# Parcel delivery drone for a rental fleet

**Who and why**
- A rental firm hires delivery drones to postal and grocery services. Crews change weekly, and handling is rough.
- Product: a battery-powered multirotor that carries one carton under its body and sets it down unattended.

**Load**
- One closed carton, 380 × 188 × 172 mm, up to 3 kg filled.
- Released on the ground from no higher than 50 mm. It must stay on if power fails.

**Flight**
- 15 minutes in the air with full load, with a fifth of the charge left.
- Lift of at least 1.5 times the loaded weight, for gusts.
- One failed motor must still allow a controlled landing.
- Finds a ground marker with the carton aboard.
- The operator can stop the rotors from outside their reach. A loose lead must not stop them in flight.

**Size and mass**
- At most 15 kg ready to fly, without carton.
- At most 2.1 m across the turning rotors.
- Stows in a van bay 1,200 wide, 1,400 long and 600 mm high. One person makes it ready without tools.

**Hard use**
- Loaded landings at 3 g, all on one side.
- Rain, strong sun, −10 to 40 °C.
- Battery changed without tools in under a minute.
- A damaged arm changed at the depot in 30 minutes, without opening the body.

**Business**
- 300 a year.
- Cost to build below €8,000, with tooling written off over three years.
- The maker is a small aircraft firm with a machine shop and an assembly hall. It buys from regional foundries, laminators, moulders, sheet-metal and printing shops, electronics assemblers and the usual catalogues.

# The design

**1. What the limits ask of each rotor**

At the limits, the aircraft weighs 15 + 3 = 18 kg, or 177 N. Four rotors would be cheapest, but with one lost the other three can't balance the body. Eight add two more arms, motors and controllers to the cost. I choose six. If one fails, its opposite idles and four carry 44 N each. They can hold the aircraft level, but can't steer its yaw apart from its tilt, so it may turn as it lands.

The propellers are 584 mm across on a 1,300 mm circle. That leaves about 62 mm between tips and gives 1.88 m overall.

In a hover each rotor lifts 29.4 N through 0.268 m². The ideal power is √(29.4³ / (2 × 1.2 × 0.268)) = 199 W, so about 284 W at a propeller efficiency of 0.7. At some 3,300 rpm that is 0.8 N m. The direct-drive motor is rated at 1.1 N m, with 1.6 at its peak. Thrust follows torque, so the peak is about 59 N. With one motor out, 44 N takes 1.2 N m: above the rating, below the peak, and enough to land.

**2. Battery and current**

Six rotors at 284 W and 80 % drive efficiency draw 48 A from 44.4 V. A 15 Ah pack gives 12 Ah with a fifth left, so 15 minutes, or slightly less with the electronics. My mass estimate is 13 kg without carton, which brings about 41 A with the electronics, so over 17 minutes.

All motors at their peak would take 132 A. The flight controller holds them to 100 A, under the pack's 125 A fuse. Lift goes with power to the two-thirds: (100/48)^⅔ = 1.6 times the weight at 18 kg.

**3. Arms that fold without a loose lead**

Plug-on arms would stow smaller, but changing crews lose or swap them. These arms fold aft about upright pins: the side pair by 90°, the front by 120°, the rear by 30°. With the blades turned along the arms, the aircraft takes about 1,050 × 1,200 × 490 mm.

A cable through the hinge would flex at every fold. Instead, keyed contact blocks in the two joint faces part as the arm folds.

The worst load is 59 N plus a tenth for gusts, so 65 N. At the side joint that makes 65 × 0.43 = 28 N m.
- An over-centre latch pulls with 1,200 N, 23 mm from the middle. The hinge, 25.5 mm off on the other side, answers with 1,080 N if the faces bear evenly. Together they resist 2,280 N × 20 mm = 46 N m before the joint tips over its edge.
- The faces begin to gape at about 2,280 × 40/6 = 15 N m. A hover stays below that; full thrust doesn't.
- The 6 mm hinge pin is therefore hardened, so that it can carry the whole moment alone: about 330 MPa at full thrust, and a tenth more in gusts.
- The carbon tube, 25 × 23 mm, has a section modulus of 435 mm³. It sees 27 N m at the fork, so 62 MPa.

A friction insert of 1.5 N m holds a folded arm against 3.5 N at the pod.

**4. A flat core between two plates**

Laminated monocoque shells would be lighter, but 300 sets a year of hand lay-up work against the cost target. Two laser-cut 6061 plates, 1.9 mm thick and 25 mm apart, carry the flight loads. Moulded ASA shells keep weather out, and hold just antennas, lamps and small fittings. At a side root's inner screws, 65 N × 0.54 m = 35 N m over 26.9 mm puts 1,300 N in each plate.

Each milled root has eight M3 screws and a pilot in both plates. The shells' screws sit in radial slots with 1 mm of slide each way. For 30 K, ASA outgrows aluminium by about 0.6 mm at the far screws. Strong sun heats the shells further, so the slots' length is to be worked out for that.

**5. Landing on one skid**

At 18 kg and 3 g, one skid takes 530 N, or 265 N a strut. The strut leans 30°, so its socket lies 135 mm inboard of the skid: 36 N m. A 16 × 14 mm carbon tube with 166 mm³ then sees 215 MPa. Struts plug into milled posts that also join floor and core.

The lean gives room for the carton. The struts clear its top edges by almost 14 mm. The carton hangs 24 mm above the ground.

**6. Holding the parcel without power**

A magnet or solenoid hook needs power or a spring to stay shut. A winch adds mass and a swinging load. Here a screw with right- and left-hand M6 threads moves two jaws. Their four tongues enter slots in a reusable handle under the carton's taped flaps. The lead angle is only 3.4°, so the thread locks itself.

Pushing 30 N on each jaw takes about 0.047 N m with a friction of 0.2. The gear motor is rated at 0.08. The 18 mm stroke takes 18 turns, or 4.3 s at 250 rpm. A fixed funnel leads in a handle that is 10 mm off, and strips it from the tongues as they open.

**7. Battery from the tail**

Loading from above would put the pack under the electronics and a screwed lid. It slides in from the tail between acetal rails instead. Two tapered pins locate its nose, so the floating socket carries no weight. Two sprung plungers snap in by themselves; sensors block arming until both are home. One bar draws both.

**8. Wiring, stop and sight**

- Each motor outlet has its own 30 A fuse, so a short costs one rotor.
- With one lead per battery pole, a loose one would stop all six rotors. Each pole therefore has two, each with its own screw at the socket and its own terminal on the power board. Either can carry the 100 A alone: in 0.16 m of 13.3 mm² copper, at 1.3 mΩ/m, that makes 2 W of heat.
- The motors' return passes two transistor banks, side by side. Each goes off only when its stop line closes, so a broken stop line can't cut the drives. It also leaves its bank on when the operator wants it off, so the stop is tried before each flight. A line that breaks later disables the stop: the power board must watch both and report a break, which isn't in the model yet. A radio receiver closes both lines from a distance, and a deck button does so for loading.
- The carton hides the ground from the belly, so a camera looks down from each side stub.
- Leads to the flight controller have loops or free bends, because it floats on gel mounts.

**Making**

- Injection moulding: shells, canopy, arm fairings and pod covers in ASA; skid tees and whip holders in glass-filled nylon. They need draft, even walls and gates in hidden places. Skid caps are pressed in rubber.
- Laser cutting: core plates, floor, controller tray, carrier plate, catch bar and washers. Brackets, parcel guide and handle are also bent, in 5052.
- Milling: arm roots, forks, leg posts, motor mounts, end blocks and jaws. Roots are the same above and below, so one part serves left and right.
- Turning: hinge pins and motor shafts (then ground), jaw screw, motor bases and bells, bearing spacers, coupling, carrier posts.
- Sawn acetal bar: rails and side guides.
- Printing: the carrier board's hood.
- Cut from plastic sheet or sponge: radar cover, canopy gasket, battery pad and stub seals. Etched: the two circuit boards.
- Bought: carbon tubes, propellers, stators, magnet rings, bearings, latches, contacts, battery, gear motor and electronics.

**Assembly and service**

1. Fit posts, bulkhead, upper rails and roots to the lower plate.
2. Fit the power board and push in six arm plugs while the core is open; close it with the upper plate.
3. Add the floor with rails, fans and plungers, then the avionics.
4. Close the lower shell, fit the catch bar, then the upper shell; plug its leads in through the hatch and fit the canopy.
5. Fit the legs.
6. Wire each arm on the bench, pin it to its root, and hook and screw on the latch.
7. Hang the carrier on four bolts through rubber bushes; fit battery and propellers.

To change an arm, open its latch, take off the clip and press out the pin.

**Check against the brief**

| Target | Verdict |
|---|---|
| 3 kg carton | To be tested: handle and jaws are sized for 90 N, three times its weight; the taped flaps are unproven |
| Release below 50 mm | Met: 24 mm |
| Held without power | To be tested under vibration; the thread locks itself |
| 15 minutes | To be tested; 17 calculated at 16 kg, just under 15 at 18 kg. Cold isn't counted: the pack must grow if −10 °C or the weighed mass leaves too little |
| Lift 1.5 times | To be tested; 1.6 calculated at 18 kg and 44.4 V. 1.5 needs 39 V at 100 A; the pack's sag at low charge is to be worked out |
| One motor out | To be tested; thrust suffices, but yaw can't be steered apart from tilt; simulate that control first |
| Marker landing | To be tested |
| Remote stop, loose lead | Stop circuit to be tested; it provides both, unless a stop line breaks in flight. One loose battery lead doesn't stop the rotors, as each pole has two |
| 15 kg | To be weighed; 13 estimated |
| 2.1 m | Met: 1.88 m |
| Van bay, no tools | Size met: 1,050 × 1,200 × 490 mm in 1,200 × 1,400 × 600; handling to be tried |
| 3 g on one side | To be tested; only the strut is calculated. Its tube's rated strength must be had from the supplier, and posts and tees calculated |
| Rain, sun, temperature | To be tested, once the battery's window is sealed and the shells' slots are worked out for strong sun |
| Battery in a minute | To be timed; no tools |
| Arm in 30 minutes | To be timed; the body stays shut |
| €8,000 | Not costed; parts, labour and a 900th of the tooling must be summed before release. Served by moulded shells, laser-cut plates and six rotors instead of eight |

Weak spots, the first three still open:
- The carton's 24 mm clearance asks for a flat pad. The buyer must say if there is one; longer struts could add 26 mm.
- The arm joints gape slightly at full thrust. They need a latch of about 2,200 N, or a sum for the pin's wear and fatigue.
- The battery's window isn't sealed; its bay drains through the belly. A seal round the battery's tail must be added.
- A front strut holds an antenna lead, so changing it means opening the canopy.

design.py (build123d, millimetres) builds the pieces and their assembly, and ends with product, the parts list, where each made piece names the folder of its shop programs. Its other words: bodies: what moves as one, the first standing still; joins: how the copies of a body hold; joints: a tree, each at 0 in the pose drawn; after: joints that move first; holds_by: the pair that keeps a setting, or hand, or load; stops: copies that meet at the end of a range; couples: gears, screws, belts and cables; followers: pushed along until they touch; cables: drawn only; order: each copy with the way it comes from, and how far; show: about six seconds of the product at work; comes_out: pulls right out; carries: the load of its use; yearly: how many are made in a year; spec: the ratings, loads, sizes and flows of such a product; drives: what moves each axis; tools: tool points with their payload; balances: it walks, flies, swims or balances. Part 1 of 4:

FILE: design.py
"""Six-rotor parcel aircraft with folding arms, a slide-in battery and a screw-driven parcel carrier. The nose points to -y, so +x is its left."""

import functools
import math
from collections import namedtuple

from build123d import *


# ---------------------------------------------------------------- layout
MOTOR_CIRCLE = 1300
SEAM = 378  # height of the hull's seam, and of the arm joints
DIHEDRAL = 3
SIDE_JOINT, CORNER_JOINT = 220, 295  # radii of the folding joints
Arm = namedtuple("Arm", "station side bearing joint fold spin blade")  # side: +1 left; spin: +1 anticlockwise; blade: its angle to the arm
ARMS = [
    Arm("Side", 1, 0, SIDE_JOINT, 90, -1, 78),
    Arm("Rear", 1, 60, CORNER_JOINT, 30, 1, 80),
    Arm("Rear", -1, 120, CORNER_JOINT, 30, -1, 33),
    Arm("Side", -1, 180, SIDE_JOINT, 90, 1, 125),
    Arm("Front", -1, 240, CORNER_JOINT, 120, -1, 58),
    Arm("Front", 1, 300, CORNER_JOINT, 120, 1, 30),
]
FOLD = {arm.station: arm.fold for arm in ARMS}
LONG_ARM, SHORT_ARM = MOTOR_CIRCLE / 2 - SIDE_JOINT, MOTOR_CIRCLE / 2 - CORNER_JOINT
PITCH = {2.5: 0.45, 3: 0.5, 4: 0.7, 6: 1.0, 8: 1.25}  # ISO 261 coarse
CLEAR = {2.5: 2.9, 3: 3.4, 4: 4.5}  # ISO 273 medium
CLINCH_HOLE = {3: 4.2}
LEAD_IN = 0.4
SIDES = (1, -1)
X, Y, Z = Vector(1, 0, 0), Vector(0, 1, 0), Vector(0, 0, 1)


def corners(x, y):
    return [(sx * x, sy * y) for sx in SIDES for sy in SIDES]


def polar(radius, angle):
    return radius * math.cos(math.radians(angle)), radius * math.sin(math.radians(angle))


# ---------------------------------------------------------------- hull, ASA here
WALL = 2.2
HULL_EDGE, SHELL_FILLET = 15, WALL / 2
HULL_ROWS = {  # height over the seam, half width, nose, tail, fullness ahead, fullness aft, slope
    1: [(0, 122, 194, 205, 3.2, 4.5, 0), (32, 112, 190, 202, 2.8, 4.2, 0), (61, 96, 183, 197, 2.4, 3.6, 0)],
    -1: [(0, 122, 194, 205, 3.2, 4.5, 0), (-60, 114, 182, 195, 3.2, 4.5, 0), (-117, 99, 166, 180, 3.2, 4.5, 0.03)],
}
DECK, BELLY = HULL_ROWS[1][-1][0], HULL_ROWS[-1][-1][0]
STUB_END, STUB_FULLNESS, BLEND = 15, 2.8, 22
STUB_ROWS = {1: [(0, 22, 23), (50, 24, 24), (140, 34, 33)], -1: [(0, 22, 23), (50, 24, 24), (140, 34, 27)]}  # back from the end, half width, height
FACET_Y, FACET_W, FACET_LEAN = -193.5, 132, 14
LAMP_W, LAMP_H, LAMP_DEPTH = 42, 17, 9
MAST_STEM, MAST_L, MAST_D = 22, 52, 18
COVER_W, COVER_H, COVER_R, COVER_T = 74, 55, 11, 1  # the panel on the facet, in front of the radar
WELL_D, WELL_FLOOR, WELL_WALL = 7.5, 2, 1.6
SHELL_WELL, SHELL_SLIDE, SHELL_WASHER = 11.4, 1, (9, 1.2)  # in its slots a shell slides 1 mm each way: 0.55 for 30 K, 0.3 for its shrinkage
LAP_T, LAP_H, LAP_BEAD, STUB_SEAL_T, STUB_SEAL_SQUEEZE = 3, 8, 0.9, 4, 1.2  # sponge seals behind the seam and in the stubs' mouths
STATUS_AT = (74, 34)
PEDESTAL_X, PEDESTAL_TOP, PEDESTAL_D, PEDESTAL_FOOT = 145, 36, 22, 38
BEACON_AT, STOP_AT, DATA_AT = (0, 168), (38, 165), (-38, 165)  # stop button and data socket
PANEL_THREAD, MAST_THREAD, STUD_L, PANEL_NUT_H, MAST_NUT_H = 12, 6, 10, 6, 3
CANOPY = (80, 150, 146, 2.3, 2.8)  # half width, nose, tail, fullness ahead and aft
CANOPY_RIM, CANOPY_RISE, CANOPY_PEAK_Y, CANOPY_WALL = 3, 22, 30, 2
CANOPY_SCREWS = [(s * x, y) for x, y in ((40, -112), (63, -45), (65, 45), (42, 118)) for s in SIDES]
HATCH_INSET, GASKET_W, GASKET_T, PAD_H = 22, 7, 3, 2  # the canopy stops on the pads, with the foam squeezed by a third
CANOPY_GATE_W, GATE_ROOM, GATE_RIB = 12, 0.8, (0.6, 2)  # the gasket is notched round the gate's scar, and seals on a rib behind the notch
INSERT_D, INSERT_L = 4, 5  # drawn at the size of its hole; its knurl is 4.6 across
BELLY_SCREWS = [(0, 90), (0, -90)]
DECK_GATE, BELLY_GATE = (66, 0, DECK + PAD_H), (0, 0, BELLY - 5.5)  # pads for the moulds' sprues
VENT_W, VENT_L, VENT_PITCH = 3, 24, 6.5
GROMMET_AT, GROMMET_HOLE, GROMMET_BORE = (-70, 20), 13, 3.6  # the hole passes the lead's plug
SENSOR_X, SENSOR_WINDOW, SENSOR_EAR = 146, 14, 14  # a camera each side of the parcel, so that the two see all round it
RANGEFINDER_R, RANGEFINDER_BEARING = 238, 240

# ---------------------------------------------------------------- core
PLATE = 1.9
CORE_GAP = 25
CORE_TOP, CORE_BOTTOM = SEAM + CORE_GAP / 2 + PLATE, SEAM - CORE_GAP / 2 - PLATE
CORE_OUTLINE = [(45, -165), (78, -125), (98, -78), (98, 78), (78, 125), (45, 162)]
FINGER_L, FINGER_ROOT = 120, 20
FLOOR = 276  # top of the battery floor
FLOOR_HALF, FLOOR_NOSE, FLOOR_TAIL = 56, -152, 164
BELLY_SEAT = FLOOR - PLATE - SEAM
POST_TOP = BULKHEAD_H = CORE_BOTTOM - FLOOR
POST_Y, POST_T, POST_INNER, POST_OUTER, POST_WEB = 60, 22, 50.5, 96, 4.5
POST_FOOT, POST_FOOT_H, POST_HEAD_H = 34, 7, 12.5
POST_SCREW_X, POST_STANDOFF_X, POST_FOOT_X = 60, 88, 42
POST_WIRE_BORE, POST_WIRE_L = 10, 15
END_STANDOFF = (44, 118)
POST_STANDOFFS, END_STANDOFFS = corners(POST_STANDOFF_X, POST_Y), corners(*END_STANDOFF)
SIDE_WINDOW = (67, 0, 18, 56)  # x, y, width, length
SHEET, BEND_R = 1.52, 2  # bent 5052 brackets
BULKHEAD_Y, BULKHEAD_W, BULKHEAD_FLANGE, BULKHEAD_SCREW = -130, 104, 21, (32, -143)
BULKHEAD_T, BULKHEAD_R = 2.28, 2.5
BULKHEAD_WINDOW = (68, 14, 65)  # width, height, height of its middle
BULKHEAD_SCREWS = [(s * BULKHEAD_SCREW[0], BULKHEAD_SCREW[1]) for s in SIDES]
RAIL_X, RAIL_W, RAIL_H, RAIL_FROM, RAIL_TO, RAIL_RAMP = 22, 16, 8, -108, 166, 60  # two rails under the battery, and two over it
RAIL_SCREWS_Y = (-53, 53, 144)
RAIL_SCREWS = [(s * RAIL_X, y) for s in SIDES for y in RAIL_SCREWS_Y]
SIDE_GUIDE_X, SIDE_GUIDE_T, SIDE_GUIDE_H, SIDE_GUIDE_FROM, SIDE_GUIDE_THREAD = 50.25, 8, 25, 74, 7.5
SIDE_GUIDE_SCREWS_Y = (84, 132)
SIDE_GUIDE_SCREWS = [(s * (SIDE_GUIDE_X + SIDE_GUIDE_T / 2), y) for s in SIDES for y in SIDE_GUIDE_SCREWS_Y]
PLUNGER_THREAD, PLUNGER_PIN, PLUNGER_LIFT, PLUNGER_NECK, PLUNGER_STUD = 8, 4, 5, 14, 8
PLUNGER_AT, PLUNGER_SENSOR, PLUNGER_HOLE = (40, 140), (11, -3), 14
PLUNGERS = [(s * PLUNGER_AT[0], PLUNGER_AT[1]) for s in SIDES]
CATCH_PLAY, CATCH_BAR_DROP, CATCH_BAR_W, CATCH_TAB = 1.2, 24, 14, (40, 20)  # the pad takes up the play, and holds the battery against the pins
BATTERY_W, BATTERY_H, BATTERY_NOSE, BATTERY_TAIL, BATTERY_R = 100, 71, -126, (187, 204), 5
BATTERY_Z, NOSE_TAPER, NOSE_L = FLOOR + RAIL_H, 6, 16
GRIP_W, GRIP_H, GRIP_AT, GRIP_DEPTH, GRIP_LIP, GRIP_UNDERCUT = 70, 20, 11, 22, 3, 8
LOCATOR_X, LOCATOR_Z, LOCATOR_D, LOCATOR_L, LOCATOR_PLAY, LOCATOR_STUD = 36, 322, 8, 14, 0.1, 9
OVERTRAVEL, BATTERY_PAD = 0.6, (44, 12, 6)  # to the locators' shoulders; the pad is squeezed by a third, and presses with 25 N
PLUG_W, PLUG_H, PLUG_L, PLUG_Z, SOCKET_SCREW_X = 30, 10, 16, 306, 28
SOCKET, SOCKET_FLOAT, SOCKET_GAP, PLUG_WINDOW = (50, 20, 20), 1, 1.5, (PLUG_W + 3, PLUG_H + 3)
POLE_D, POLE_X = 5, 8
FAN, FAN_H, FAN_HOLES, FAN_AT = 30, 10, 24, (70, 105)  # standard 30 mm fan
FAN_SCREWS = [(sx * (FAN_AT[0] + s * FAN_HOLES / 2), FAN_AT[1] - s * FAN_HOLES / 2) for sx in SIDES for s in SIDES]
PDB_W, PDB_L, PDB_T, PDB_HOLES, PDB_STANDOFF = 96, 112, 2, (41, 22), 6
PDB_SCREWS = [*corners(*PDB_HOLES), (0, -51)]  # the fifth is between the battery's terminals
PDB_Z, BOARD_R, PDB_WINDOW_PLAY = CORE_BOTTOM + PDB_STANDOFF, 3, 2
AUX_PLUG_X, STOP_PLUG_X, SIGNAL_PLUG_Y = 8, 20.5, 13
OUTLET_W, OUTLET_H, OUTLET_L, OUTLET_X, OUTLET_IN, OUTLET_PITCH, OUTLET_PIN = 15.5, 8.4, 28, 34, 16, 7.2, 2.7  # XT60PW socket with its plug
OUTLET_NOSE, OUTLET_SHROUD, OUTLET_GRIP = 8, 1, 0.02
TERMINAL, TERMINAL_PITCH, TERMINAL_PIN = 12, 4.435, 1.85  # M5 terminal on a grid of 3 x 3 pins
TERMINALS = [(s * x, y) for x, y in ((18.5, -46), (7.5, -30)) for s in SIDES]  # two for each pole, so that one loose lead doesn't stop the rotors
ISOLATOR, ISOLATOR_AT, TRAY_W, TRAY_EAR = 10, (57, 42), 72, 6
RADAR_SIZE, RADAR_Y, RADAR_Z, RADAR_SCREW_X, RADAR_PLUG_HOLE = (56, 12, 26), -158, 22, 20, 12
RADAR_BRACKET_H, RADAR_BRACKET_FOOT, RADAR_FOOT_X = 34, 20, 16
RADAR_FEET = [(s * RADAR_FOOT_X, RADAR_Y + 13) for s in SIDES]
EAR, EAR_T = 4, 2

# ---------------------------------------------------------------- folding joint
HEAD_L, HEAD_W, HEAD_H, HEAD_R = 14, 36, 40, 8
ROOT_W, ROOT_NECK, ROOT_LEG, ROOT_BOSS = 29, 31, 3.5, 8
ROOT_SCREWS_X, ROOT_SCREW_Y, ROOT_THREAD = (-38, -110), 10.5, 7.5
PILOT_X, PILOT_D, PILOT_H = -25.5, 9, 18
CABLE_BORE, ROOT_BORE, ROOT_BORE_L = 16, 18, 44  # an XT60 plug passes the root's
CONTACT_SEAT, CONTACT_L, CONTACT_KEY, CONTACT_KEY_L, CONTACT_PLAY = 20, 10, 4, 3, 0.1  # the arm's leads part at the joint, on sprung contacts
CONTACT_PINS, CONTACT_REACH = [(4.6, 0, s * 4.5) for s in SIDES] + [(1.5, 6, z) for z in (-3, 0, 3)], 2  # diameter, y, z: two poles and three signals
HINGE_Y, HINGE_R, LUG_H, HEEL, HEEL_L = 25.5, 7, 22, 7.4, 7
PIN_D, PIN_PLAY, PIN_PRESS, PIN_HEAD, PIN_HEAD_H, PIN_GROOVE, PIN_GROOVE_W = 6, 0.01, 0.02, 10, 2, 5, 0.8
BUSH_D, BUSH_L, BUSH_FLANGE, BUSH_PRESS = 8, 8, 12, 0.04
EAR_BORE, FRICTION_L, FRICTION_GRIP = PIN_D - PIN_PLAY - PIN_PRESS, 5.5, 0.04
GRIND_RELIEF = 0.2  # under a ground diameter, at its shoulder
PIN_CLIP_Z, PIN_END, FORK_OUT = -HEAD_H - 0.1, -HEAD_H - 3, HINGE_Y + HINGE_R
CORNER_R = 3.5  # left by the end mill
SLOT_H, SLOT_Y, FORK_BEVEL = LUG_H + 2.2, 11.5, 12
LATCH_PLATE, LATCH_SCREW, LATCH_THREAD = (12, 24.5, 1.2), (7, 9.2), 6
LEVER_AT, LEVER_L, LEVER_W, LEVER_T, SAFETY_CATCH_X = (-5.5, -25), 37, 7, 4.8, -35.5
LOOP_AT, LOOP_L, LOOP_W, LOOP_WIRE, LOOP_EYE = (-11.5, -23), 20, 9.8, 2.5, 3.6  # shut, the loop pulls 2 mm inside the lever's pivot: past centre
HOOK_W, HOOK_T, HOOK_LIP, HOOK_OVER = 5.6, 5.2, 2, 3
LATCH_OPEN, LOOP_SLACK, LOOP_OPEN = 90, 4, 45

# ---------------------------------------------------------------- arm and pod
TUBE_D, TUBE_BORE = 25, 23  # roll-wrapped carbon
SPIGOT_D, SPIGOT_L, SPIGOT_LEAD, CROSS_PIN, CROSS_PIN_L = 22.8, 36, 0.6, 3, 4  # a short pin from each side leaves the bore clear
FAIRING_WALL, FAIRING_FULLNESS, BOND_LINE, SADDLES = 1.5, 2.2, 0.1, (0.04, 0.35, 0.65, 0.95)
SADDLE_HALF, SADDLE_FILLET = (0.45, 0.7), FAIRING_WALL / 3  # thin, so that the skin doesn't sink over them
FAIRING_GAP = 0.9  # at each end, for it to grow in the sun
FAIRING_ROWS = [(0, 23, 21, 24), (0.35, 22, 17, 26), (0.7, 20, 16, 23), (1, 18, 16, 18)]  # share of the length, half width, top, bottom
POD_D, POD_WALL, POD_EDGE, POD_NECK = 90, 1.6, 4, 56
POD_ENDS = {1: (25, 76), -1: (22, 80)}  # height and end diameter of each cover
NECK_ROWS = [(-POD_NECK, *FAIRING_ROWS[-1][1:]), (-45, 19, 16.5, 18), (-26, 25, 18, 17)]
POD_MOUTH, POD_SCREW_R, WIRE_NOTCH = 48, 30, (31.5, 13)
MOUNT_D, MOUNT_BOTTOM, MOUNT_TOP, MOUNT_LUG = 46, 10, 17, 10
SCREW_SINK, SCREW_SINK_D, POD_POST_D, POD_THREAD, PILOT_PLAY = 2.6, 8, 8, 8, 0.06
WEB_X, WEB_T, WEB_W = -35, 6, 27
ESC_L, ESC_W, ESC_H, ESC_SCREW_Y = 38, 29, 16, 19
ESC_SCREWS = [(0, s * ESC_SCREW_Y) for s in SIDES]
POD_SEAT, POD_WELL = {1: MOUNT_TOP, -1: -1}, 6.5
TILT = Rot(0, -DIHEDRAL, 0)
FORK_SHOULDER, MOUNT_SHOULDER = TILT * Pos(HEAD_L, 0, 0) * Rot(0, 90, 0), Pos(WEB_X, 0, 0) * Rot(0, -90, 0)

# ---------------------------------------------------------------- 6215 motor, heights over the arm's axis
MOTOR_D, MOTOR_PCD, BASE_FLANGE = 69, 36, 6
BEARING_BORE, BEARING_D, BEARING_W, BEARING_PRESS = 10, 22, 6, 0.015  # 6900, C3; it stays tight in aluminium that is 55 K warmer
BEARINGS_Z, BASE_LIP, BASE_LIP_BORE, PILOT_BORE = (20, 35), 2.5, 18.5, 18
STATOR_D, STATOR_BORE, STATOR_Z, STATOR_H, SLOTS, TOOTH_W = 62, 28, 28, 15, 24, 2.6
COIL_R, COIL_W, COIL_OVER = (21.5, 29), 5.2, 2.3
POLES, AIR_GAP, RING_WALL, RING_Z = 28, 0.5, 1.2, (27, 48.5)
BELL_UNDER, BELL_RIM, BELL_TOP, BELL_HUB, BELL_VENTS, BELL_VENT = 46, 50, 52, 13.5, 6, (19, 29)
BELL_RECESS, BELL_RECESS_DEPTH = (18, 30.5), 1.5  # over the coils: pushed down, the rotor stops on its wave spring and stays clear of them
SHAFT_Z, SHAFT_COLLAR, SHAFT_COLLAR_H, SHAFT_PRESS, SHAFT_RELIEF_W = (BEARINGS_Z[0], 58), 13, 1.5, 0.03, 0.9
SHAFT_THREAD, SHAFT_WASHER, SHIM_T = (6, 12), (12, 6.4, 1.6), 2.2
PILOT_TOP, BASE_TOP, SHIM_Z = BEARINGS_Z[0] - 0.1, BEARINGS_Z[1] + BEARING_W + BASE_LIP, BEARINGS_Z[1] + BEARING_W
STATOR_SEAT, STATOR_SHOULDER, RING_BORE = STATOR_BORE - 0.04, 30, MOTOR_D - 2 * RING_WALL
SPACER_D, SPACER_BORE, SPACER_L = BEARING_D - 0.1, 19, BEARINGS_Z[1] - BEARINGS_Z[0] - BEARING_W
BELL_SEAT, BELL_BORE, BELL_FOOT = RING_BORE - 0.04, BEARING_BORE - SHAFT_PRESS, SHIM_Z + SHIM_T
COLLAR_Z = BELL_TOP - SHAFT_COLLAR_H - 0.1
PROP_D, PROP_HUB, PROP_HUB_H, PROP_PCD = 584, 32, 8, 20
MOTOR_SCREWS, PROP_SCREWS = ([polar(pcd / 2, 45 + 90 * k) for k in range(4)] for pcd in (MOTOR_PCD, PROP_PCD))
BLADE_ROWS = [  # radius, chord, thickness, angle, sweep
    (10, 18, 5.5, 0, 0), (42, 35, 5.5, 15, -1), (77, 50, 5, 20, -3), (112, 53, 4.5, 16, -4), (147, 50, 4, 13, -4),
    (182, 44, 3.5, 10, -4), (217, 37, 3, 8, -3), (250, 30, 2.5, 7, -3), (275, 21, 2, 7, -4), (PROP_D / 2, 8, 1, 6, -7)]

# ---------------------------------------------------------------- landing gear
TRACK, SKID_L, LEG_D, LEG_BORE, STRUT_LEAN = 452, 504, 16, 14, 30
CAP_D, CAP_L, CAP_END, CAP_BORE = 22, 24, 4, 15.2  # the rubber is stretched by 5 %
SKID_Z = CAP_D / 2
SOCKET_MOUTH, SOCKET_END, STRUT_BOLT, WHIP_AT = 270, 312, 279, 207  # along the strut from the skid
LEG_SEAT, STRUT_BOLT_HOLE = LEG_D + 0.1, 3.1
TEE = (40, 32, LEG_SEAT)  # sleeve length, branch height, branch bore
WHIP_CLAMP = (18, 15, 6.5)
TEE_WALL, WHIP_L, WHIP_ELBOW = 2.1, 120, 5
TEE_FILLET, GUSSET_FILLET = 1.5, 1

# ---------------------------------------------------------------- carrier
DAMPER_AT, DAMPER_D, DAMPER_H, DAMPER_HOLE = (46, 90), 14, 4, 9  # the plate lies between two rubber bushes, on a ferrule whose flange can't pass its hole
FERRULE_D, FERRULE_FLANGE, FERRULE_T = 6, 15, 1
CARRIER_POST_D, CARRIER_POST_L, CARRIER_POST_THREAD, TOMMY_HOLE = 9, 35, 11, 3.2
CARRIER_TOP = FLOOR - PLATE - CARRIER_POST_L - DAMPER_H
AXIS_DROP = 8.5
AXIS_Z = CARRIER_TOP - PLATE - AXIS_DROP
JAW_Y, JAW_T, JAW_W, JAW_H, JAW_TRAVEL = 43, 16, 64, 14, 18
TONGUE_X, TONGUE_W, TONGUE_L, TONGUE_T, TONGUE_Z, TONGUE_LEAD = 18.5, 7, 8, 4.5, 207, 1
BLOCK_Y, BLOCK_T, BLOCK_W, BLOCK_SCREW_X, BLOCK_THREAD = JAW_Y + JAW_T + JAW_TRAVEL + 1, 8, 68, 13, 7.5
ROD_D, ROD_X, ROD_SEAT, ROD_HOLE = 6, 24, 5, 5.8
SCREW_D, SCREW_BAR, JOURNAL_D, JOURNAL_BUSH = 6, 7.938, 4, 5.5  # 5/16 inch bar
COUPLING_D, COUPLING_L, COUPLING_Y, DRIVE_SHAFT = 11, 16, BLOCK_Y + BLOCK_T + 1, 3
SCREW_END, SCREW_RELIEF, SCREW_CORE, JOURNAL_PLAY = BLOCK_Y - 0.85, 2.65, 4.6, 0.03
SCREW_TAIL, FLAT_FROM, FLAT_DEPTH = COUPLING_Y + COUPLING_L / 2 - 0.5, COUPLING_Y + 1, 0.5
SET_SCREWS_Z = (COUPLING_L / 4, 3 * COUPLING_L / 4)
GEAR_MOTOR_Y, GEAR_MOTOR_D, GEAR_MOTOR_L, GEAR_MOTOR_SCREW = COUPLING_Y + COUPLING_L + 1, 16, 44, (12.5, 6)
GEAR_MOTOR_SCREWS = [(s * GEAR_MOTOR_SCREW[0], GEAR_MOTOR_Y + GEAR_MOTOR_SCREW[1]) for s in SIDES]
BLOCK_SCREWS = corners(BLOCK_SCREW_X, BLOCK_Y + BLOCK_T / 2)
MAGNET_D, MAGNET_H, MAGNET_X, MAGNET_SEAT, MAGNET_THREAD = 10, 3, 12, 10.2, 8
BOARD_W, BOARD_L, BOARD_T, BOARD_Y, BOARD_HOLES, BOARD_STANDOFF, BOARD_PLUG_Y = 56, 70, 1.6, -36, (24, 31), 8, 18
BOARD_SCREWS = [(x, y + BOARD_Y) for x, y in corners(*BOARD_HOLES)]
HOOD_WALL, HOOD_ROOM, HOOD_BOSS, HOOD_DRAIN = 1.25, 3, (7, 2.2), 0.2
PARCEL_SENSOR_AT, PARCEL_SENSOR_HOLE = (13, -26), 8
GUIDE_STANDOFF, GUIDE_SCREWS = 20, corners(32.5, 28)
GUIDE_Z = CARRIER_TOP - GUIDE_STANDOFF - SHEET  # its underside stops the parcel's handle
GUIDE_BEND, GUIDE_FLAP, GUIDE_CATCH, STRIPPER_X, STRIPPER_W = 60, 17, 10, 35, 8  # its funnel catches a handle that is 10 mm off, either way

# ---------------------------------------------------------------- parcel
PARCEL, FLAP_T, FLAP_GAP = (188, 380, 172), 4, 1.5
PARCEL_TOP, HANDLE_W, HANDLE_HALF, HANDLE_PLAY = 196, 84, JAW_Y - 0.5, 0.8
HANDLE_H, HANDLE_FOOT = GUIDE_Z - HANDLE_PLAY - PARCEL_TOP, -FLAP_T - SHEET
HANDLE_SLOT = (TONGUE_W + 2 * HANDLE_PLAY, TONGUE_T + 2 * HANDLE_PLAY)
GUIDE_HALF = [half + HANDLE_PLAY - BEND_R * math.tan(math.radians(GUIDE_BEND / 2)) for half in (HANDLE_W / 2, HANDLE_HALF)]  # where the guide's bends begin

# ---------------------------------------------------------------- bought electronics (centre of the base, size, each plug's place and way)
TRAY_Z = CORE_TOP + ISOLATOR
Unit = namedtuple("Unit", "at size ports")
UNITS = {
    "Flight controller": Unit((0, 0, TRAY_Z + PLATE), (48, 60, 22), {
        **{f"motor {k}": ((24 * arm.side, {"Front": -18, "Side": -9, "Rear": 18}[arm.station], 10), X * arm.side) for k, arm in enumerate(ARMS)},
        "power board": ((24, 9, 17), X), "status": ((24, 22, 17), X), "rangefinder": ((-24, -18, 17), -X),
        "supply -1": ((-19, 30, 17), Y), "computer": ((-10, 30, 17), Y), "supply 1": ((19, 30, 17), Y),
        "lamp": ((-19, -30, 17), -Y), "receiver": ((-10, -30, 17), -Y), "radar": ((-1, -30, 17), -Y), "radio": ((8, -30, 17), -Y)}),
    "Computer": Unit((0, 84, CORE_TOP), (84, 52, 22), {
        "controller": ((10, -12, 23.5), Y), "supply": ((30, -8, 23.5), Y), "carrier": ((-36, -8, 23.5), -X), "data": ((-24, 20, 23.5), Y), "beacon": ((0, 20, 23.5), Y),
        **{f"{name} {s}": ((s * x, y, z), way) for s in SIDES for name, x, y, z, way in (("camera", 36, -20, 23.5, X * s), ("fan", 32, 26, 14, Y), ("catch", 36, 26, 6, Y))}}),
    "Converter": Unit((68, 88, CORE_TOP), (28, 56, 14), {"in": ((-8.5, 28, 8), Y), "controller": ((0, -18, 15.5), -Y), "computer": ((-8, -8, 15.5), Y)}),
    "Flight converter": Unit((-68, 88, CORE_TOP), (28, 40, 14), {"in": ((8.5, 20, 8), Y), "controller": ((0, -14, 15.5), -Y), "stop": ((-8, 10, 15.5), Y)}),
    "Stop receiver": Unit((0, 128, CORE_TOP), (44, 28, 14), {
        "supply": ((-22, 9, 8), -X), **{f"button {s}": ((12 + 4.5 * s, -9, 15.5), Y) for s in SIDES}, **{f"board {s}": ((s * 16, 14, 7), Y) for s in SIDES}}),
    "Radio": Unit((0, -80, CORE_TOP), (64, 40, 20), {"controller": ((26, 8, 21.5), -Y), "whip 1": ((32, -12, 10), X), "whip -1": ((-32, -12, 10), -X)}),
    "Satellite receiver": Unit((0, -120, CORE_TOP), (44, 28, 12), {"controller": ((-10, 0, 12), Z), "mast 1": ((22, 9, 7), X), "mast -1": ((-22, 9, 7), -X)}),
}
PLUG_OUT = 4
DECK_UNITS = [name for name, unit in UNITS.items() if unit.at[2] == CORE_TOP]
EARS = {name: [(x, y + s * (size[1] / 2 + EAR)) if x else (s * (size[0] / 2 + EAR), y) for s in SIDES] for name, ((x, y, _), size, _) in UNITS.items()}
DECK_NUTS = [at for name in DECK_UNITS for at in EARS[name]] + corners(*ISOLATOR_AT) + RADAR_FEET
SENSOR_PLACES = [(SENSOR_X, 0), (SENSOR_X, 180), (RANGEFINDER_R, RANGEFINDER_BEARING)]  # radius, bearing
SENSOR_SCREWS = [polar(radius + s * SENSOR_EAR, bearing) for radius, bearing in SENSOR_PLACES for s in SIDES]


# ================================================================ features that many pieces share
UP, DOWN = (Align.CENTER, Align.CENTER, Align.MIN), (Align.CENTER, Align.CENTER, Align.MAX)


def half_section(*points):
    """A turned profile of (radius, height) points."""
    with BuildSketch(Plane.XZ) as profile:
        Polygon(*points)
    return Sketch(profile.sketch.faces())


def bore(d, depth, lead_in=0):
    """A flat-bottomed hole at the active locations."""
    Cylinder(d / 2, depth, align=DOWN, mode=Mode.SUBTRACT)
    if lead_in:
        Cone(d / 2, d / 2 + lead_in, lead_in, align=DOWN, mode=Mode.SUBTRACT)


def drilled_depth(d, depth):
    return depth + 3 * PITCH[d]


def tapped(d, depth):
    """A blind thread with its core hole at the active locations."""
    bore(d, depth)
    bore(d - PITCH[d], drilled_depth(d, depth))


def drafted(d, height, angle=1, mode=Mode.ADD):
    """A boss or core pin that ends d across at the active locations, and widens over its height, up or down."""
    wide = d / 2 + abs(height) * math.tan(math.radians(angle))
    Cone(*((d / 2, wide) if height > 0 else (wide, d / 2)), abs(height), align=UP if height > 0 else DOWN, mode=mode)


def both_sides(half):
    return [*half, *((-x, y) for x, y in reversed(half))]


def plan(z, half, nose, tail, ahead, aft, slope=0, shift=0):
    """A level section of the hull. ahead, aft: 2 is an ellipse, 5 nearly square."""
    points = []
    for k in range(40):
        cos, sin = polar(1, 9 * k)
        full, length = (aft, tail) if cos > 0 else (ahead, nose)
        r = (abs(sin) ** full + abs(cos) ** full) ** (-1 / full)
        points.append((-half * r * sin, shift + length * r * cos, z + slope * length * r * cos))
    return Face(Wire([Edge.make_spline(points, periodic=True, parameters=list(range(41)))]))


def arch(x, half, high, full, lean=0):
    """Half of an arm's section, above or below the seam, with draft. lean tilts an open end, for its draft."""
    points = []
    for k in range(13):
        cos, sin = polar(1, 15 * k)
        r = (abs(sin) ** full + abs(cos) ** full) ** (-1 / full)
        points.append((x + abs(high) * r * sin * math.tan(math.radians(lean)), half * r * cos * (1 - 0.06 * r * sin), high * r * sin))
    return Face(Wire([Edge.make_spline(points, parameters=list(range(13))), Edge.make_line(points[-1], points[0])]))


def shell_of(outside, *rooms):
    """A moulding: its outer body less the room inside and its openings."""
    with BuildPart() as shell:
        add(outside)
        add(rooms, mode=Mode.SUBTRACT)
    return shell.part


def hollowed(outside, room):
    """The wall between a sculpted body and its room, which is open wherever the two share a flat face."""
    skin, lining = list(outside.faces()), []
    for face in room.faces():
        mouth = [f for f in skin if f.geom_type == face.geom_type == GeomType.PLANE and f.is_coplanar(Plane(face))]
        if mouth:
            skin = [f for f in skin if f is not mouth[0]] + list((mouth[0] - face).faces())
        else:
            lining.append(-face)
    return Solid(Shell(skin + lining))


def stub_screws():
    return [polar(arm.joint + PILOT_X, arm.bearing) for arm in ARMS]


def shell_slots(places, z):
    """The slots for a shell's screws point to its middle, so that it stays centred as it grows."""
    with BuildSketch(Plane.XY.offset(z)) as slots:
        with Locations([Pos(x, y) * Rot(0, 0, math.degrees(math.atan2(y, x))) for x, y in places]):
            SlotCenterToCenter(2 * SHELL_SLIDE, CLEAR[3])
    return Sketch(slots.sketch.faces())


# ================================================================ hull
def hull(side, wall=0):
    """The upper (1) or lower (-1) half of the fuselage with its six stubs; with a wall, the room inside."""
    rows = HULL_ROWS[side]
    with BuildPart() as stub:
        loft([arch(-back, half - wall, side * (high - wall), STUB_FULLNESS, 0 if back else -1) for back, half, high in STUB_ROWS[side]])
    with BuildPart() as body:
        loft([plan(z - side * wall * (z == rows[-1][0]), half - wall, nose - wall, tail - wall, *rest) for z, half, nose, tail, *rest in rows])
        fillet(body.faces().sort_by(Axis.Z)[-1 if side > 0 else 0].edges(), HULL_EDGE - wall)
        add([Rot(0, 0, arm.bearing) * Pos(arm.joint - STUB_END, 0, 0) * stub.part for arm in ARMS])
        fillet([e for e in body.edges(Select.NEW) if e.bounding_box().size.Z > 15], BLEND + wall)
        if side > 0:
            with Locations(facet().offset(-wall)):
                Box(FACET_W, 4 * DECK, HULL_EDGE, align=UP, mode=Mode.SUBTRACT)
    return body.part


def facet():
    return Plane((0, FACET_Y, 0), x_dir=X, z_dir=(0, *polar(1, 180 - FACET_LEAN)))


def canopy_plan(z, inset=0):
    return plan(z, *(size - inset for size in CANOPY[:3]), *CANOPY[3:])


@functools.cache
def upper_shell_outside():
    with BuildPart() as body:
        add(hull(1))
        with Locations([(s * PEDESTAL_X, 0, PEDESTAL_TOP) for s in SIDES]):
            Cone(PEDESTAL_FOOT / 2, PEDESTAL_D / 2, PEDESTAL_TOP - 8, align=DOWN)
        fillet(body.edges(Select.NEW), SHELL_FILLET)
        with Locations(DECK_GATE, *((x, y, DECK + PAD_H) for x, y in CANOPY_SCREWS)):
            Cylinder(INSERT_D + 0.5, 2 * PAD_H, align=DOWN)
        fillet(body.edges(Select.NEW), SHELL_FILLET)
        with Locations([(x, y, DECK + PAD_H - INSERT_L - 1.5) for x, y in CANOPY_SCREWS]):
            drafted(INSERT_D - 0.05, 10, 0.5, Mode.SUBTRACT)
        with Locations([(x, y, PILOT_H + WELL_FLOOR) for x, y in stub_screws()]):
            drafted(SHELL_WELL, 8, 2, Mode.SUBTRACT)
    return body.part


@functools.cache
def upper_shell_room():
    with BuildPart() as room:
        add(hull(1, WALL))
        fillet(room.faces().filter_by(facet()).edges().sort_by(Axis.Z)[1:], SHELL_FILLET)
        with Locations([(s * PEDESTAL_X, 0, PEDESTAL_TOP - WALL) for s in SIDES]):
            Cone(PEDESTAL_FOOT / 2 - WALL, PEDESTAL_D / 2 - WALL * 0.75, PEDESTAL_TOP - 8 - WALL, align=DOWN)
        fillet(room.faces(Select.LAST).filter_by(Plane.XY).edges(), SHELL_FILLET)
        with Locations([(x, y, DECK + PAD_H - INSERT_L - 3) for x, y in CANOPY_SCREWS]):
            drafted(2 * INSERT_D, 8, mode=Mode.SUBTRACT)
        fillet(room.edges(Select.NEW), SHELL_FILLET)
        with Locations([(x, y, PILOT_H) for x, y in stub_screws()]):
            drafted(SHELL_WELL + 2 * WELL_WALL, 8, 2, Mode.SUBTRACT)
        fillet(room.edges(Select.NEW), SHELL_FILLET)
    return room.part


def upper_shell_openings():
    with BuildPart() as openings:
        extrude(canopy_plan(DECK + 1, HATCH_INSET), WALL + 2, dir=-Z)
        for d, places in ((MAST_THREAD + 0.3, [(s * PEDESTAL_X, 0, PEDESTAL_TOP) for s in SIDES]), (PANEL_THREAD + 0.3, [(x, y, DECK) for x, y in (BEACON_AT, STOP_AT, DATA_AT)])):
            with Locations(places):
                Cylinder(d / 2, 2 * WALL + 2)
        extrude(shell_slots(stub_screws(), PILOT_H + WELL_FLOOR), WELL_FLOOR + 1, both=True)
    return openings.part


def lamp_notch():
    with BuildPart() as notch:
        with BuildSketch(Plane.XZ.offset(-FACET_Y - 12)):
            with Locations((0, -1)):
                Trapezoid(LAMP_W + 1, LAMP_H + 1, 89, align=(Align.CENTER, Align.MIN))
        extrude(amount=14, taper=-1)
    return notch.part


def make_upper_shell():
    return shell_of(hollowed(upper_shell_outside(), upper_shell_room()), upper_shell_openings(), lamp_notch())


@functools.cache
def lower_shell_outside():
    with BuildPart() as body:
        add(hull(-1))
        with Locations(BELLY_GATE):
            drafted(14, 7, 45)
        with Locations([(x, y, -PILOT_H - WELL_FLOOR) for x, y in stub_screws()] + [(x, y, BELLY_SEAT - WELL_FLOOR) for x, y in BELLY_SCREWS]):
            drafted(SHELL_WELL, -20, 2, Mode.SUBTRACT)
    return body.part


@functools.cache
def lower_shell_room():
    with BuildPart() as room:
        add(hull(-1, WALL))
        with Locations(Vector(BELLY_GATE) + Z * WALL):
            drafted(12, 7, 45)
        with Locations([(x, y, -PILOT_H) for x, y in stub_screws()] + [(x, y, BELLY_SEAT) for x, y in BELLY_SCREWS]):
            drafted(SHELL_WELL + 2 * WELL_WALL, -20, 2, Mode.SUBTRACT)
    return room.part


def lower_shell_openings():
    under = BELLY - 8
    with BuildPart() as openings:
        for places, seat in ((stub_screws(), -PILOT_H), (BELLY_SCREWS, BELLY_SEAT)):
            extrude(shell_slots(places, seat - WELL_FLOOR), WELL_FLOOR + 1, both=True)
        with BuildSketch(Plane.XY.offset(under)):
            for d, places in ((CARRIER_POST_D + 2, corners(*DAMPER_AT)), (PLUNGER_HOLE, PLUNGERS), (GROMMET_HOLE, GROMMET_AT), (PANEL_THREAD + 0.3, STATUS_AT)):
                with Locations(places):
                    Circle(d / 2)
            with Locations(corners(*FAN_AT)):  # air comes in ahead and leaves under the fans
                with GridLocations(VENT_PITCH, 0, 3, 1):
                    SlotOverall(VENT_L, VENT_W, rotation=90)
        extrude(amount=18)
        with BuildSketch(Plane.XY.offset(under)):  # the leg posts pass here
            with Locations(corners(POST_INNER + 37, POST_Y)):
                RectangleRounded(50, POST_T + 2.5, 2)
        extrude(amount=FLOOR + POST_FOOT_H - SEAM - under, taper=1.5)
        with Locations([(*polar(*place), -16) for place in SENSOR_PLACES]):
            drafted(SENSOR_WINDOW, -30)
    return openings.part


def battery_window():
    with BuildPart() as window:
        with BuildSketch(Plane.XZ.offset(-FLOOR_TAIL)):
            with Locations((0, BATTERY_Z + BATTERY_H / 2 - SEAM)):
                RectangleRounded(BATTERY_W + 1.5, BATTERY_H + 1.5, BATTERY_R + 0.5)
        extrude(amount=-160, taper=-1)
    return window.part


def make_lower_shell():
    return shell_of(hollowed(lower_shell_outside(), lower_shell_room()), lower_shell_openings(), battery_window())


def dome(wall=0):
    half, nose, tail, ahead, aft = CANOPY
    with BuildPart() as body:
        loft([canopy_plan(0, wall), canopy_plan(CANOPY_RIM - 0.7 * wall, wall + 0.2)], ruled=True)
        loft([plan(CANOPY_RIM - 0.7 * wall + (CANOPY_RISE - 0.3 * wall) * (1 - s * s), *((size - wall - 0.2) * s for size in (half, nose, tail)), ahead, aft, 0,
                   CANOPY_PEAK_Y * (1 - s)) for s in (1, 0.8, 0.6, 0.4, 0.2, 0.05)])
    return body.part


@functools.cache
def canopy_outside():
    with BuildPart() as body:
        add(dome())
        with Locations([(x, y, WELL_FLOOR) for x, y in CANOPY_SCREWS]):
            drafted(WELL_D - 0.5, 20, mode=Mode.SUBTRACT)
            bore(CLEAR[3], WELL_FLOOR)
    return body.part


def gate_notch(more=0):
    """The room round the gate under the canopy's rim."""
    with BuildSketch() as notch:
        with Locations((CANOPY[0], 0)):
            RectangleRounded(2 * (CANOPY_WALL + GATE_ROOM + more), CANOPY_GATE_W + 2 * (GATE_ROOM + more), 2 * GATE_ROOM + more)
    return Sketch(notch.sketch.faces())


@functools.cache
def canopy_room():
    with BuildPart() as room:
        add(dome(CANOPY_WALL))
        extrude(gate_notch(GATE_RIB[1]) - gate_notch(GATE_RIB[0]), 2 * CANOPY_RIM, taper=-1, mode=Mode.SUBTRACT)
        with Locations(CANOPY_SCREWS):
            drafted(WELL_D - 0.5 + 2 * WELL_WALL, 20, mode=Mode.SUBTRACT)
    return room.part


def make_canopy():
    return hollowed(canopy_outside(), canopy_room())


def make_canopy_gasket():
    with BuildPart() as gasket:
        extrude(canopy_plan(0, -0.5), GASKET_T, dir=Z)
        extrude(canopy_plan(0, GASKET_W), GASKET_T, dir=Z, mode=Mode.SUBTRACT)
        extrude(gate_notch(), GASKET_T, mode=Mode.SUBTRACT)
    return gasket.part


def make_radar_cover():
    """In the facet's plane, notched for the lamp."""
    with BuildPart() as cover:
        with BuildSketch():
            with Locations((0, 1)):
                RectangleRounded(COVER_W, COVER_H, COVER_R, align=(Align.CENTER, Align.MIN))
            RectangleRounded(LAMP_W + 1, 2 * LAMP_H + 1, 1, mode=Mode.SUBTRACT)
        extrude(amount=COVER_T)
    return cover.part


def grown(face, amount):
    return Face(face.outer_wire().offset_2d(amount).fix_degenerate_edges(0.01))


@functools.cache
def lap_seals():
    """The strips that are stuck behind the seam, from stub to stub. Their upper half stands inside the upper shell, and bears on it with a bead; drawn square"""
    rim = lower_shell_room().faces().filter_by(Plane.XY).sort_by(Axis.Z)[-1]
    with BuildPart() as strips:
        for proud, start, height in ((0, -LAP_H / 2, LAP_H), (LAP_BEAD, 0.3, LAP_H / 4)):
            with BuildSketch(Plane.XY.offset(start)):
                add(grown(rim, proud) if proud else rim)
                add(grown(rim, -LAP_T), mode=Mode.SUBTRACT)
                with Locations([Rot(0, 0, arm.bearing) * Pos(arm.joint - HEAD_L - STUB_SEAL_T, 0) for arm in ARMS]):
                    Rectangle(HEAD_L, 2 * HEAD_W, align=(Align.MIN, Align.CENTER), mode=Mode.SUBTRACT)
            extrude(amount=height, dir=Z)
        with Locations((0, FACET_Y, 0.3)):  # the lamp bears here
            Box(LAMP_W + 8.4, 2 * LAMP_DEPTH, LAP_H, align=UP, mode=Mode.SUBTRACT)
    return strips.solids()


def make_lap_seal(bearing):
    return lap_seals().sort_by_distance(polar(HULL_ROWS[1][0][1], bearing))[0]


def make_stub_seal():
    """Half of a collar round root and plates, behind the root's head; the stub's mouth squeezes it. y points away from the seam."""
    _, half, high = STUB_ROWS[1][0]
    with BuildPart() as seal:
        with BuildSketch():
            add(Plane.YZ.to_local_coords(arch(0, half - WALL + STUB_SEAL_SQUEEZE, high - WALL + STUB_SEAL_SQUEEZE, STUB_FULLNESS)))
            Rectangle(ROOT_W, CORE_GAP + 2 * PLATE, mode=Mode.SUBTRACT)
        extrude(amount=STUB_SEAL_T)
    return seal.part


# ================================================================ core
def arm_frame(arm):
    """On the joint's face, x outward."""
    return Rot(0, 0, arm.bearing) * Pos(arm.joint, 0, SEAM)


def root_screws():
    return [tuple((arm_frame(arm) * Pos(x, s * ROOT_SCREW_Y)).position)[:2] for arm in ARMS for x in ROOT_SCREWS_X for s in SIDES]


def core_outline():
    """Both core plates: a waist with six fingers, each located on the pilot of an arm root."""
    with BuildSketch() as outline:
        Polygon(*both_sides(CORE_OUTLINE))
        for arm in ARMS:
            with Locations(Rot(0, 0, arm.bearing) * Pos(arm.joint - STUB_END, 0)):
                Polygon((0, -ROOT_W / 2), (0, ROOT_W / 2), (-FINGER_L - 25, FINGER_ROOT), (-FINGER_L - 25, -FINGER_ROOT))
        fillet(outline.vertices().filter_by(lambda v: math.hypot(v.X, v.Y) < SIDE_JOINT - 2 * STUB_END), 10)
        with Locations(stub_screws()):
            Circle(PILOT_D / 2 + 0.15, mode=Mode.SUBTRACT)
        with Locations(root_screws()):
            Circle(CLEAR[3] / 2, mode=Mode.SUBTRACT)
        with Locations(POST_STANDOFFS + END_STANDOFFS):
            Circle(CLEAR[4] / 2, mode=Mode.SUBTRACT)
        with Locations([(s * SIDE_WINDOW[0], SIDE_WINDOW[1]) for s in SIDES]):
            RectangleRounded(*SIDE_WINDOW[2:], 6, mode=Mode.SUBTRACT)
    return outline.sketch


def make_upper_plate():
    with BuildPart() as plate:
        with BuildSketch():
            add(core_outline())
            RectangleRounded(PDB_W + 2 * PDB_WINDOW_PLAY, PDB_L + 2 * PDB_WINDOW_PLAY, BOARD_R + 2 * PDB_WINDOW_PLAY, mode=Mode.SUBTRACT)  # the power board lifts out here
            with Locations(DECK_NUTS):
                Circle(CLINCH_HOLE[3] / 2, mode=Mode.SUBTRACT)
        extrude(amount=PLATE)
    return plate.part


def make_lower_plate():
    with BuildPart() as plate:
        with BuildSketch():
            add(core_outline())
            RectangleRounded(64, 84, 10, mode=Mode.SUBTRACT)
            with Locations((0, 100), (0, -86)):
                RectangleRounded(56, 44, 10, mode=Mode.SUBTRACT)
            with Locations((0, BULKHEAD_Y - 12)):  # for the battery leads
                RectangleRounded(52, 24, 8, mode=Mode.SUBTRACT)
            with Locations(corners(POST_SCREW_X, POST_Y)):
                Circle(CLEAR[4] / 2, mode=Mode.SUBTRACT)
            with Locations(RAIL_SCREWS + SIDE_GUIDE_SCREWS):
                Circle(CLEAR[3] / 2, mode=Mode.SUBTRACT)
            with Locations(PDB_SCREWS + SENSOR_SCREWS):
                Circle(CLINCH_HOLE[3] / 2, mode=Mode.SUBTRACT)
        extrude(amount=PLATE)
    return plate.part


def make_floor_plate():
    with BuildPart() as plate:
        with BuildSketch() as outline:
            Polygon(*both_sides([(FLOOR_HALF - 14, FLOOR_NOSE), (FLOOR_HALF, FLOOR_NOSE + 24), (FLOOR_HALF, FLOOR_TAIL - 24), (FLOOR_HALF - 14, FLOOR_TAIL)]))
            with Locations((0, FAN_AT[1])):
                Rectangle(2 * FAN_AT[0] + FAN + 4, FAN + 4)
            fillet(outline.vertices(), 4)
            with Locations([(s * FAN_AT[0], FAN_AT[1]) for s in SIDES]):
                Circle(FAN / 2 - 3, mode=Mode.SUBTRACT)
            with Locations((0, -45), (0, 45)):
                SlotOverall(66, 24, rotation=90, mode=Mode.SUBTRACT)
            with Locations([(s * POST_FOOT_X, 0) for s in SIDES]):
                SlotOverall(84, 14, rotation=90, mode=Mode.SUBTRACT)
            for d, places in ((CLEAR[4], corners(POST_FOOT_X, POST_Y) + corners(*DAMPER_AT)), (CLEAR[3], RAIL_SCREWS + BULKHEAD_SCREWS),
                              (CLINCH_HOLE[3], BELLY_SCREWS + FAN_SCREWS), (PLUNGER_THREAD + 0.3, PLUNGERS)):
                with Locations(places):
                    Circle(d / 2, mode=Mode.SUBTRACT)
        extrude(amount=PLATE)
    return plate.part


def make_controller_tray():
    (x, y), waist = ISOLATOR_AT, SIDE_WINDOW[3] / 2  # the leads pass beside its waist
    with BuildPart() as tray:
        with BuildSketch() as outline:
            Polygon(*both_sides([(x + TRAY_EAR, -y - TRAY_EAR), (x + TRAY_EAR, TRAY_EAR - y), (TRAY_W / 2, -waist), (TRAY_W / 2, waist), (x + TRAY_EAR, y - TRAY_EAR),
                                 (x + TRAY_EAR, y + TRAY_EAR)]))
            fillet(outline.vertices(), 4)
            RectangleRounded(32, 64, 8, mode=Mode.SUBTRACT)
            with Locations(corners(*ISOLATOR_AT)):
                Circle(CLEAR[3] / 2, mode=Mode.SUBTRACT)
            with Locations(EARS["Flight controller"]):
                Circle(CLINCH_HOLE[3] / 2, mode=Mode.SUBTRACT)
        extrude(amount=PLATE)
    return tray.part


def bent_section(*points, sheet=SHEET, radius=BEND_R):
    """The section across x of a bent bracket, from the sharp corners of its two faces: bends get the radius inside."""
    count = len(points) // 2
    with BuildSketch(Plane.YZ) as section:
        Polygon(*points)
        for k in range(1, count - 1):
            a, b = Vector(points[k]), Vector(points[-1 - k])
            inner, outer = sorted((a, b), key=lambda p: (p - (Vector(points[k - 1]) + Vector(points[k + 1])) / 2).length)
            fillet(section.vertices().sort_by_distance(inner)[0], radius)
            fillet(section.vertices().sort_by_distance(outer)[0], radius + sheet)
    return Sketch(section.sketch.faces())


def make_bulkhead():
    """A Z from the floor up to the core; it carries the battery's socket, locators and pad. The origin is on its aft face."""
    t = BULKHEAD_T
    with BuildPart() as bulkhead:
        extrude(bent_section((-BULKHEAD_FLANGE, 0), (0, 0), (0, BULKHEAD_H - t), (BULKHEAD_FLANGE - t, BULKHEAD_H - t), (BULKHEAD_FLANGE - t, BULKHEAD_H),
                             (-t, BULKHEAD_H), (-t, t), (-BULKHEAD_FLANGE, t), sheet=t, radius=BULKHEAD_R), BULKHEAD_W / 2, both=True)
        with BuildSketch(Plane.XZ):
            with Locations((0, PLUG_Z - FLOOR)):
                RectangleRounded(*PLUG_WINDOW, 2)
                with GridLocations(2 * SOCKET_SCREW_X, 0, 2, 1):
                    Circle(CLEAR[3] / 2)
            with Locations([(s * LOCATOR_X, LOCATOR_Z - FLOOR) for s in SIDES]):  # the locators are tightened with a battery on the rails
                Circle(CLEAR[4] / 2)
            with Locations((0, BULKHEAD_WINDOW[2])):
                SlotOverall(*BULKHEAD_WINDOW[:2])
        extrude(amount=t, mode=Mode.SUBTRACT)
        with Locations([(x, y - BULKHEAD_Y, t) for x, y in BULKHEAD_SCREWS]):
            bore(CLINCH_HOLE[3], t)
        with Locations([(s * END_STANDOFF[0], -END_STANDOFF[1] - BULKHEAD_Y, BULKHEAD_H) for s in SIDES]):
            bore(CLEAR[4], t)
    return bulkhead.part


def make_battery_pad():
    with BuildPart() as pad:
        with BuildSketch():
            RectangleRounded(*BATTERY_PAD[:2], 2)
        extrude(amount=BATTERY_PAD[2])
    return pad.part


def make_radar_bracket():
    """The origin is on its forward face."""
    with BuildPart() as bracket:
        extrude(bent_section((RADAR_BRACKET_FOOT, 0), (0, 0), (0, RADAR_BRACKET_H), (SHEET, RADAR_BRACKET_H), (SHEET, SHEET), (RADAR_BRACKET_FOOT, SHEET)),
                RADAR_SIZE[0] / 2, both=True)
        with BuildSketch(Plane.XZ):
            with Locations([(s * RADAR_SCREW_X, RADAR_Z) for s in SIDES]):
                Circle(CLEAR[3] / 2)
            with Locations((0, RADAR_Z)):
                Circle(RADAR_PLUG_HOLE / 2)
        extrude(amount=-SHEET, mode=Mode.SUBTRACT)
        with Locations([(x, y - RADAR_Y, SHEET) for x, y in RADAR_FEET]):
            bore(CLEAR[3], SHEET)
    return bracket.part


def make_battery_rail():
    with BuildPart() as rail:
        with BuildSketch(Plane.YZ):  # the tail is ramped, to lead the battery in
            Polygon((RAIL_FROM, 0), (RAIL_TO, 0), (RAIL_TO - RAIL_H * math.tan(math.radians(RAIL_RAMP)), RAIL_H), (RAIL_FROM, RAIL_H))
        extrude(amount=RAIL_W / 2, both=True)
        with Locations([(0, y) for y in RAIL_SCREWS_Y]):
            Hole(3 / 2)
    return rail.part

def make_side_guide():
    """The origin is on the face toward the battery. It is the same above and below, so that it serves both sides."""
    with BuildPart() as guide:
        with BuildSketch():  # the tail is flared, to lead the battery in
            Polygon((0, SIDE_GUIDE_FROM), (SIDE_GUIDE_T, SIDE_GUIDE_FROM), (SIDE_GUIDE_T, RAIL_TO), (0, RAIL_TO - SIDE_GUIDE_T * math.tan(math.radians(RAIL_RAMP))))
        extrude(amount=SIDE_GUIDE_H / 2, both=True)
        with Locations([Pos(SIDE_GUIDE_T / 2, y) * Rot(turn, 0, 0) * Pos(0, 0, SIDE_GUIDE_H / 2) for y in SIDE_GUIDE_SCREWS_Y for turn in (0, 180)]):
            tapped(3, SIDE_GUIDE_THREAD)
    return guide.part


def make_catch_bar():
    """One hand pulls both plungers by it, and the other draws the battery."""
    with BuildPart() as bar:
        with BuildSketch() as outline:
            SlotCenterToCenter(2 * PLUNGER_AT[0], CATCH_BAR_W)
            Rectangle(*CATCH_TAB, align=(Align.CENTER, Align.MIN))
            fillet(outline.vertices().filter_by_position(Axis.X, -CATCH_TAB[0] / 2, CATCH_TAB[0] / 2), 5)
            with GridLocations(2 * PLUNGER_AT[0], 0, 2, 1):
                Circle(CLEAR[4] / 2, mode=Mode.SUBTRACT)
        extrude(amount=PLATE)
    return bar.part


def on_strut(along, across=0):
    """A point of a leg post, from its place along and across the strut."""
    up, out = polar(1, STRUT_LEAN)
    return TRACK / 2 - along * out + across * up, SKID_Z - FLOOR + along * up + across * out


def make_leg_post():
    """Joins core and floor, guides the battery and takes a strut. The origin is on the floor's centre line."""
    half = POST_T / 2
    snout_x = on_strut((FLOOR - SKID_Z + half * math.sin(math.radians(STRUT_LEAN))) / math.cos(math.radians(STRUT_LEAN)), -half)[0]
    with BuildPart() as post:
        with BuildSketch(Plane.XZ) as profile:
            Polygon((POST_FOOT, 0), (snout_x, 0), on_strut(SOCKET_MOUTH, -half), on_strut(SOCKET_MOUTH, half), (POST_OUTER, 5), (POST_OUTER, POST_TOP), (POST_INNER, POST_TOP),
                    (POST_INNER, POST_FOOT_H), (POST_FOOT, POST_FOOT_H))
            fillet(profile.vertices().filter_by_position(Axis.X, POST_INNER, snout_x).filter_by_position(Axis.Y, -POST_TOP, POST_FOOT_H), CORNER_R)
            fillet(profile.vertices().sort_by(Axis.X)[-1], 2)
            with Locations(((POST_INNER + POST_OUTER) / 2, 14)):
                RectangleRounded(POST_OUTER - POST_INNER - 2 * POST_WEB, POST_TOP - POST_HEAD_H - 14, 7, align=(Align.CENTER, Align.MIN), mode=Mode.SUBTRACT)
        extrude(amount=half, both=True)
        x, z = on_strut(SOCKET_MOUTH)
        with Locations(Pos(x, 0, z) * Rot(0, 180 - STRUT_LEAN, 0)):
            bore(LEG_SEAT, SOCKET_END - SOCKET_MOUTH, LEAD_IN)
            bore(POST_WIRE_BORE, SOCKET_END - SOCKET_MOUTH + POST_WIRE_L)
        x, z = on_strut(STRUT_BOLT)
        with Locations(Pos(x, 0, z) * Rot(90, 0, 0)):
            Hole(STRUT_BOLT_HOLE / 2)
        with Locations([(x, 0, POST_TOP) for x in (POST_SCREW_X, POST_STANDOFF_X)]):
            bore(4, POST_HEAD_H + 6)
        with Locations((POST_FOOT_X, 0, POST_FOOT_H)):
            bore(4, POST_FOOT_H)
    return post.part


# ================================================================ folding joint
def heel(fold):
    """The flat on a root's lug that the fork meets when it is folded."""
    return [tuple((Pos(0, HINGE_Y) * Rot(0, 0, fold) * Pos(HEEL, along)).position)[:2] for along in (2.5, HEEL_L)]


def contact_seat(face):
    """The keyed seat of a contact block in a joint's face; the key is on the latch's side."""
    with Locations(face):
        bore(CONTACT_SEAT, CONTACT_L, LEAD_IN)
    with Locations(Pos(0, -CONTACT_SEAT / 2) * face):
        bore(CONTACT_KEY, CONTACT_KEY_L)


def latch_screws(way, out=0):
    """Those of the latch's base on the root (-1), or of its keeper on the fork (1)."""
    return [Pos(way * LATCH_SCREW[0], -HEAD_W / 2 - out, s * LATCH_SCREW[1]) * Rot(90, 0, 0) for s in SIDES]
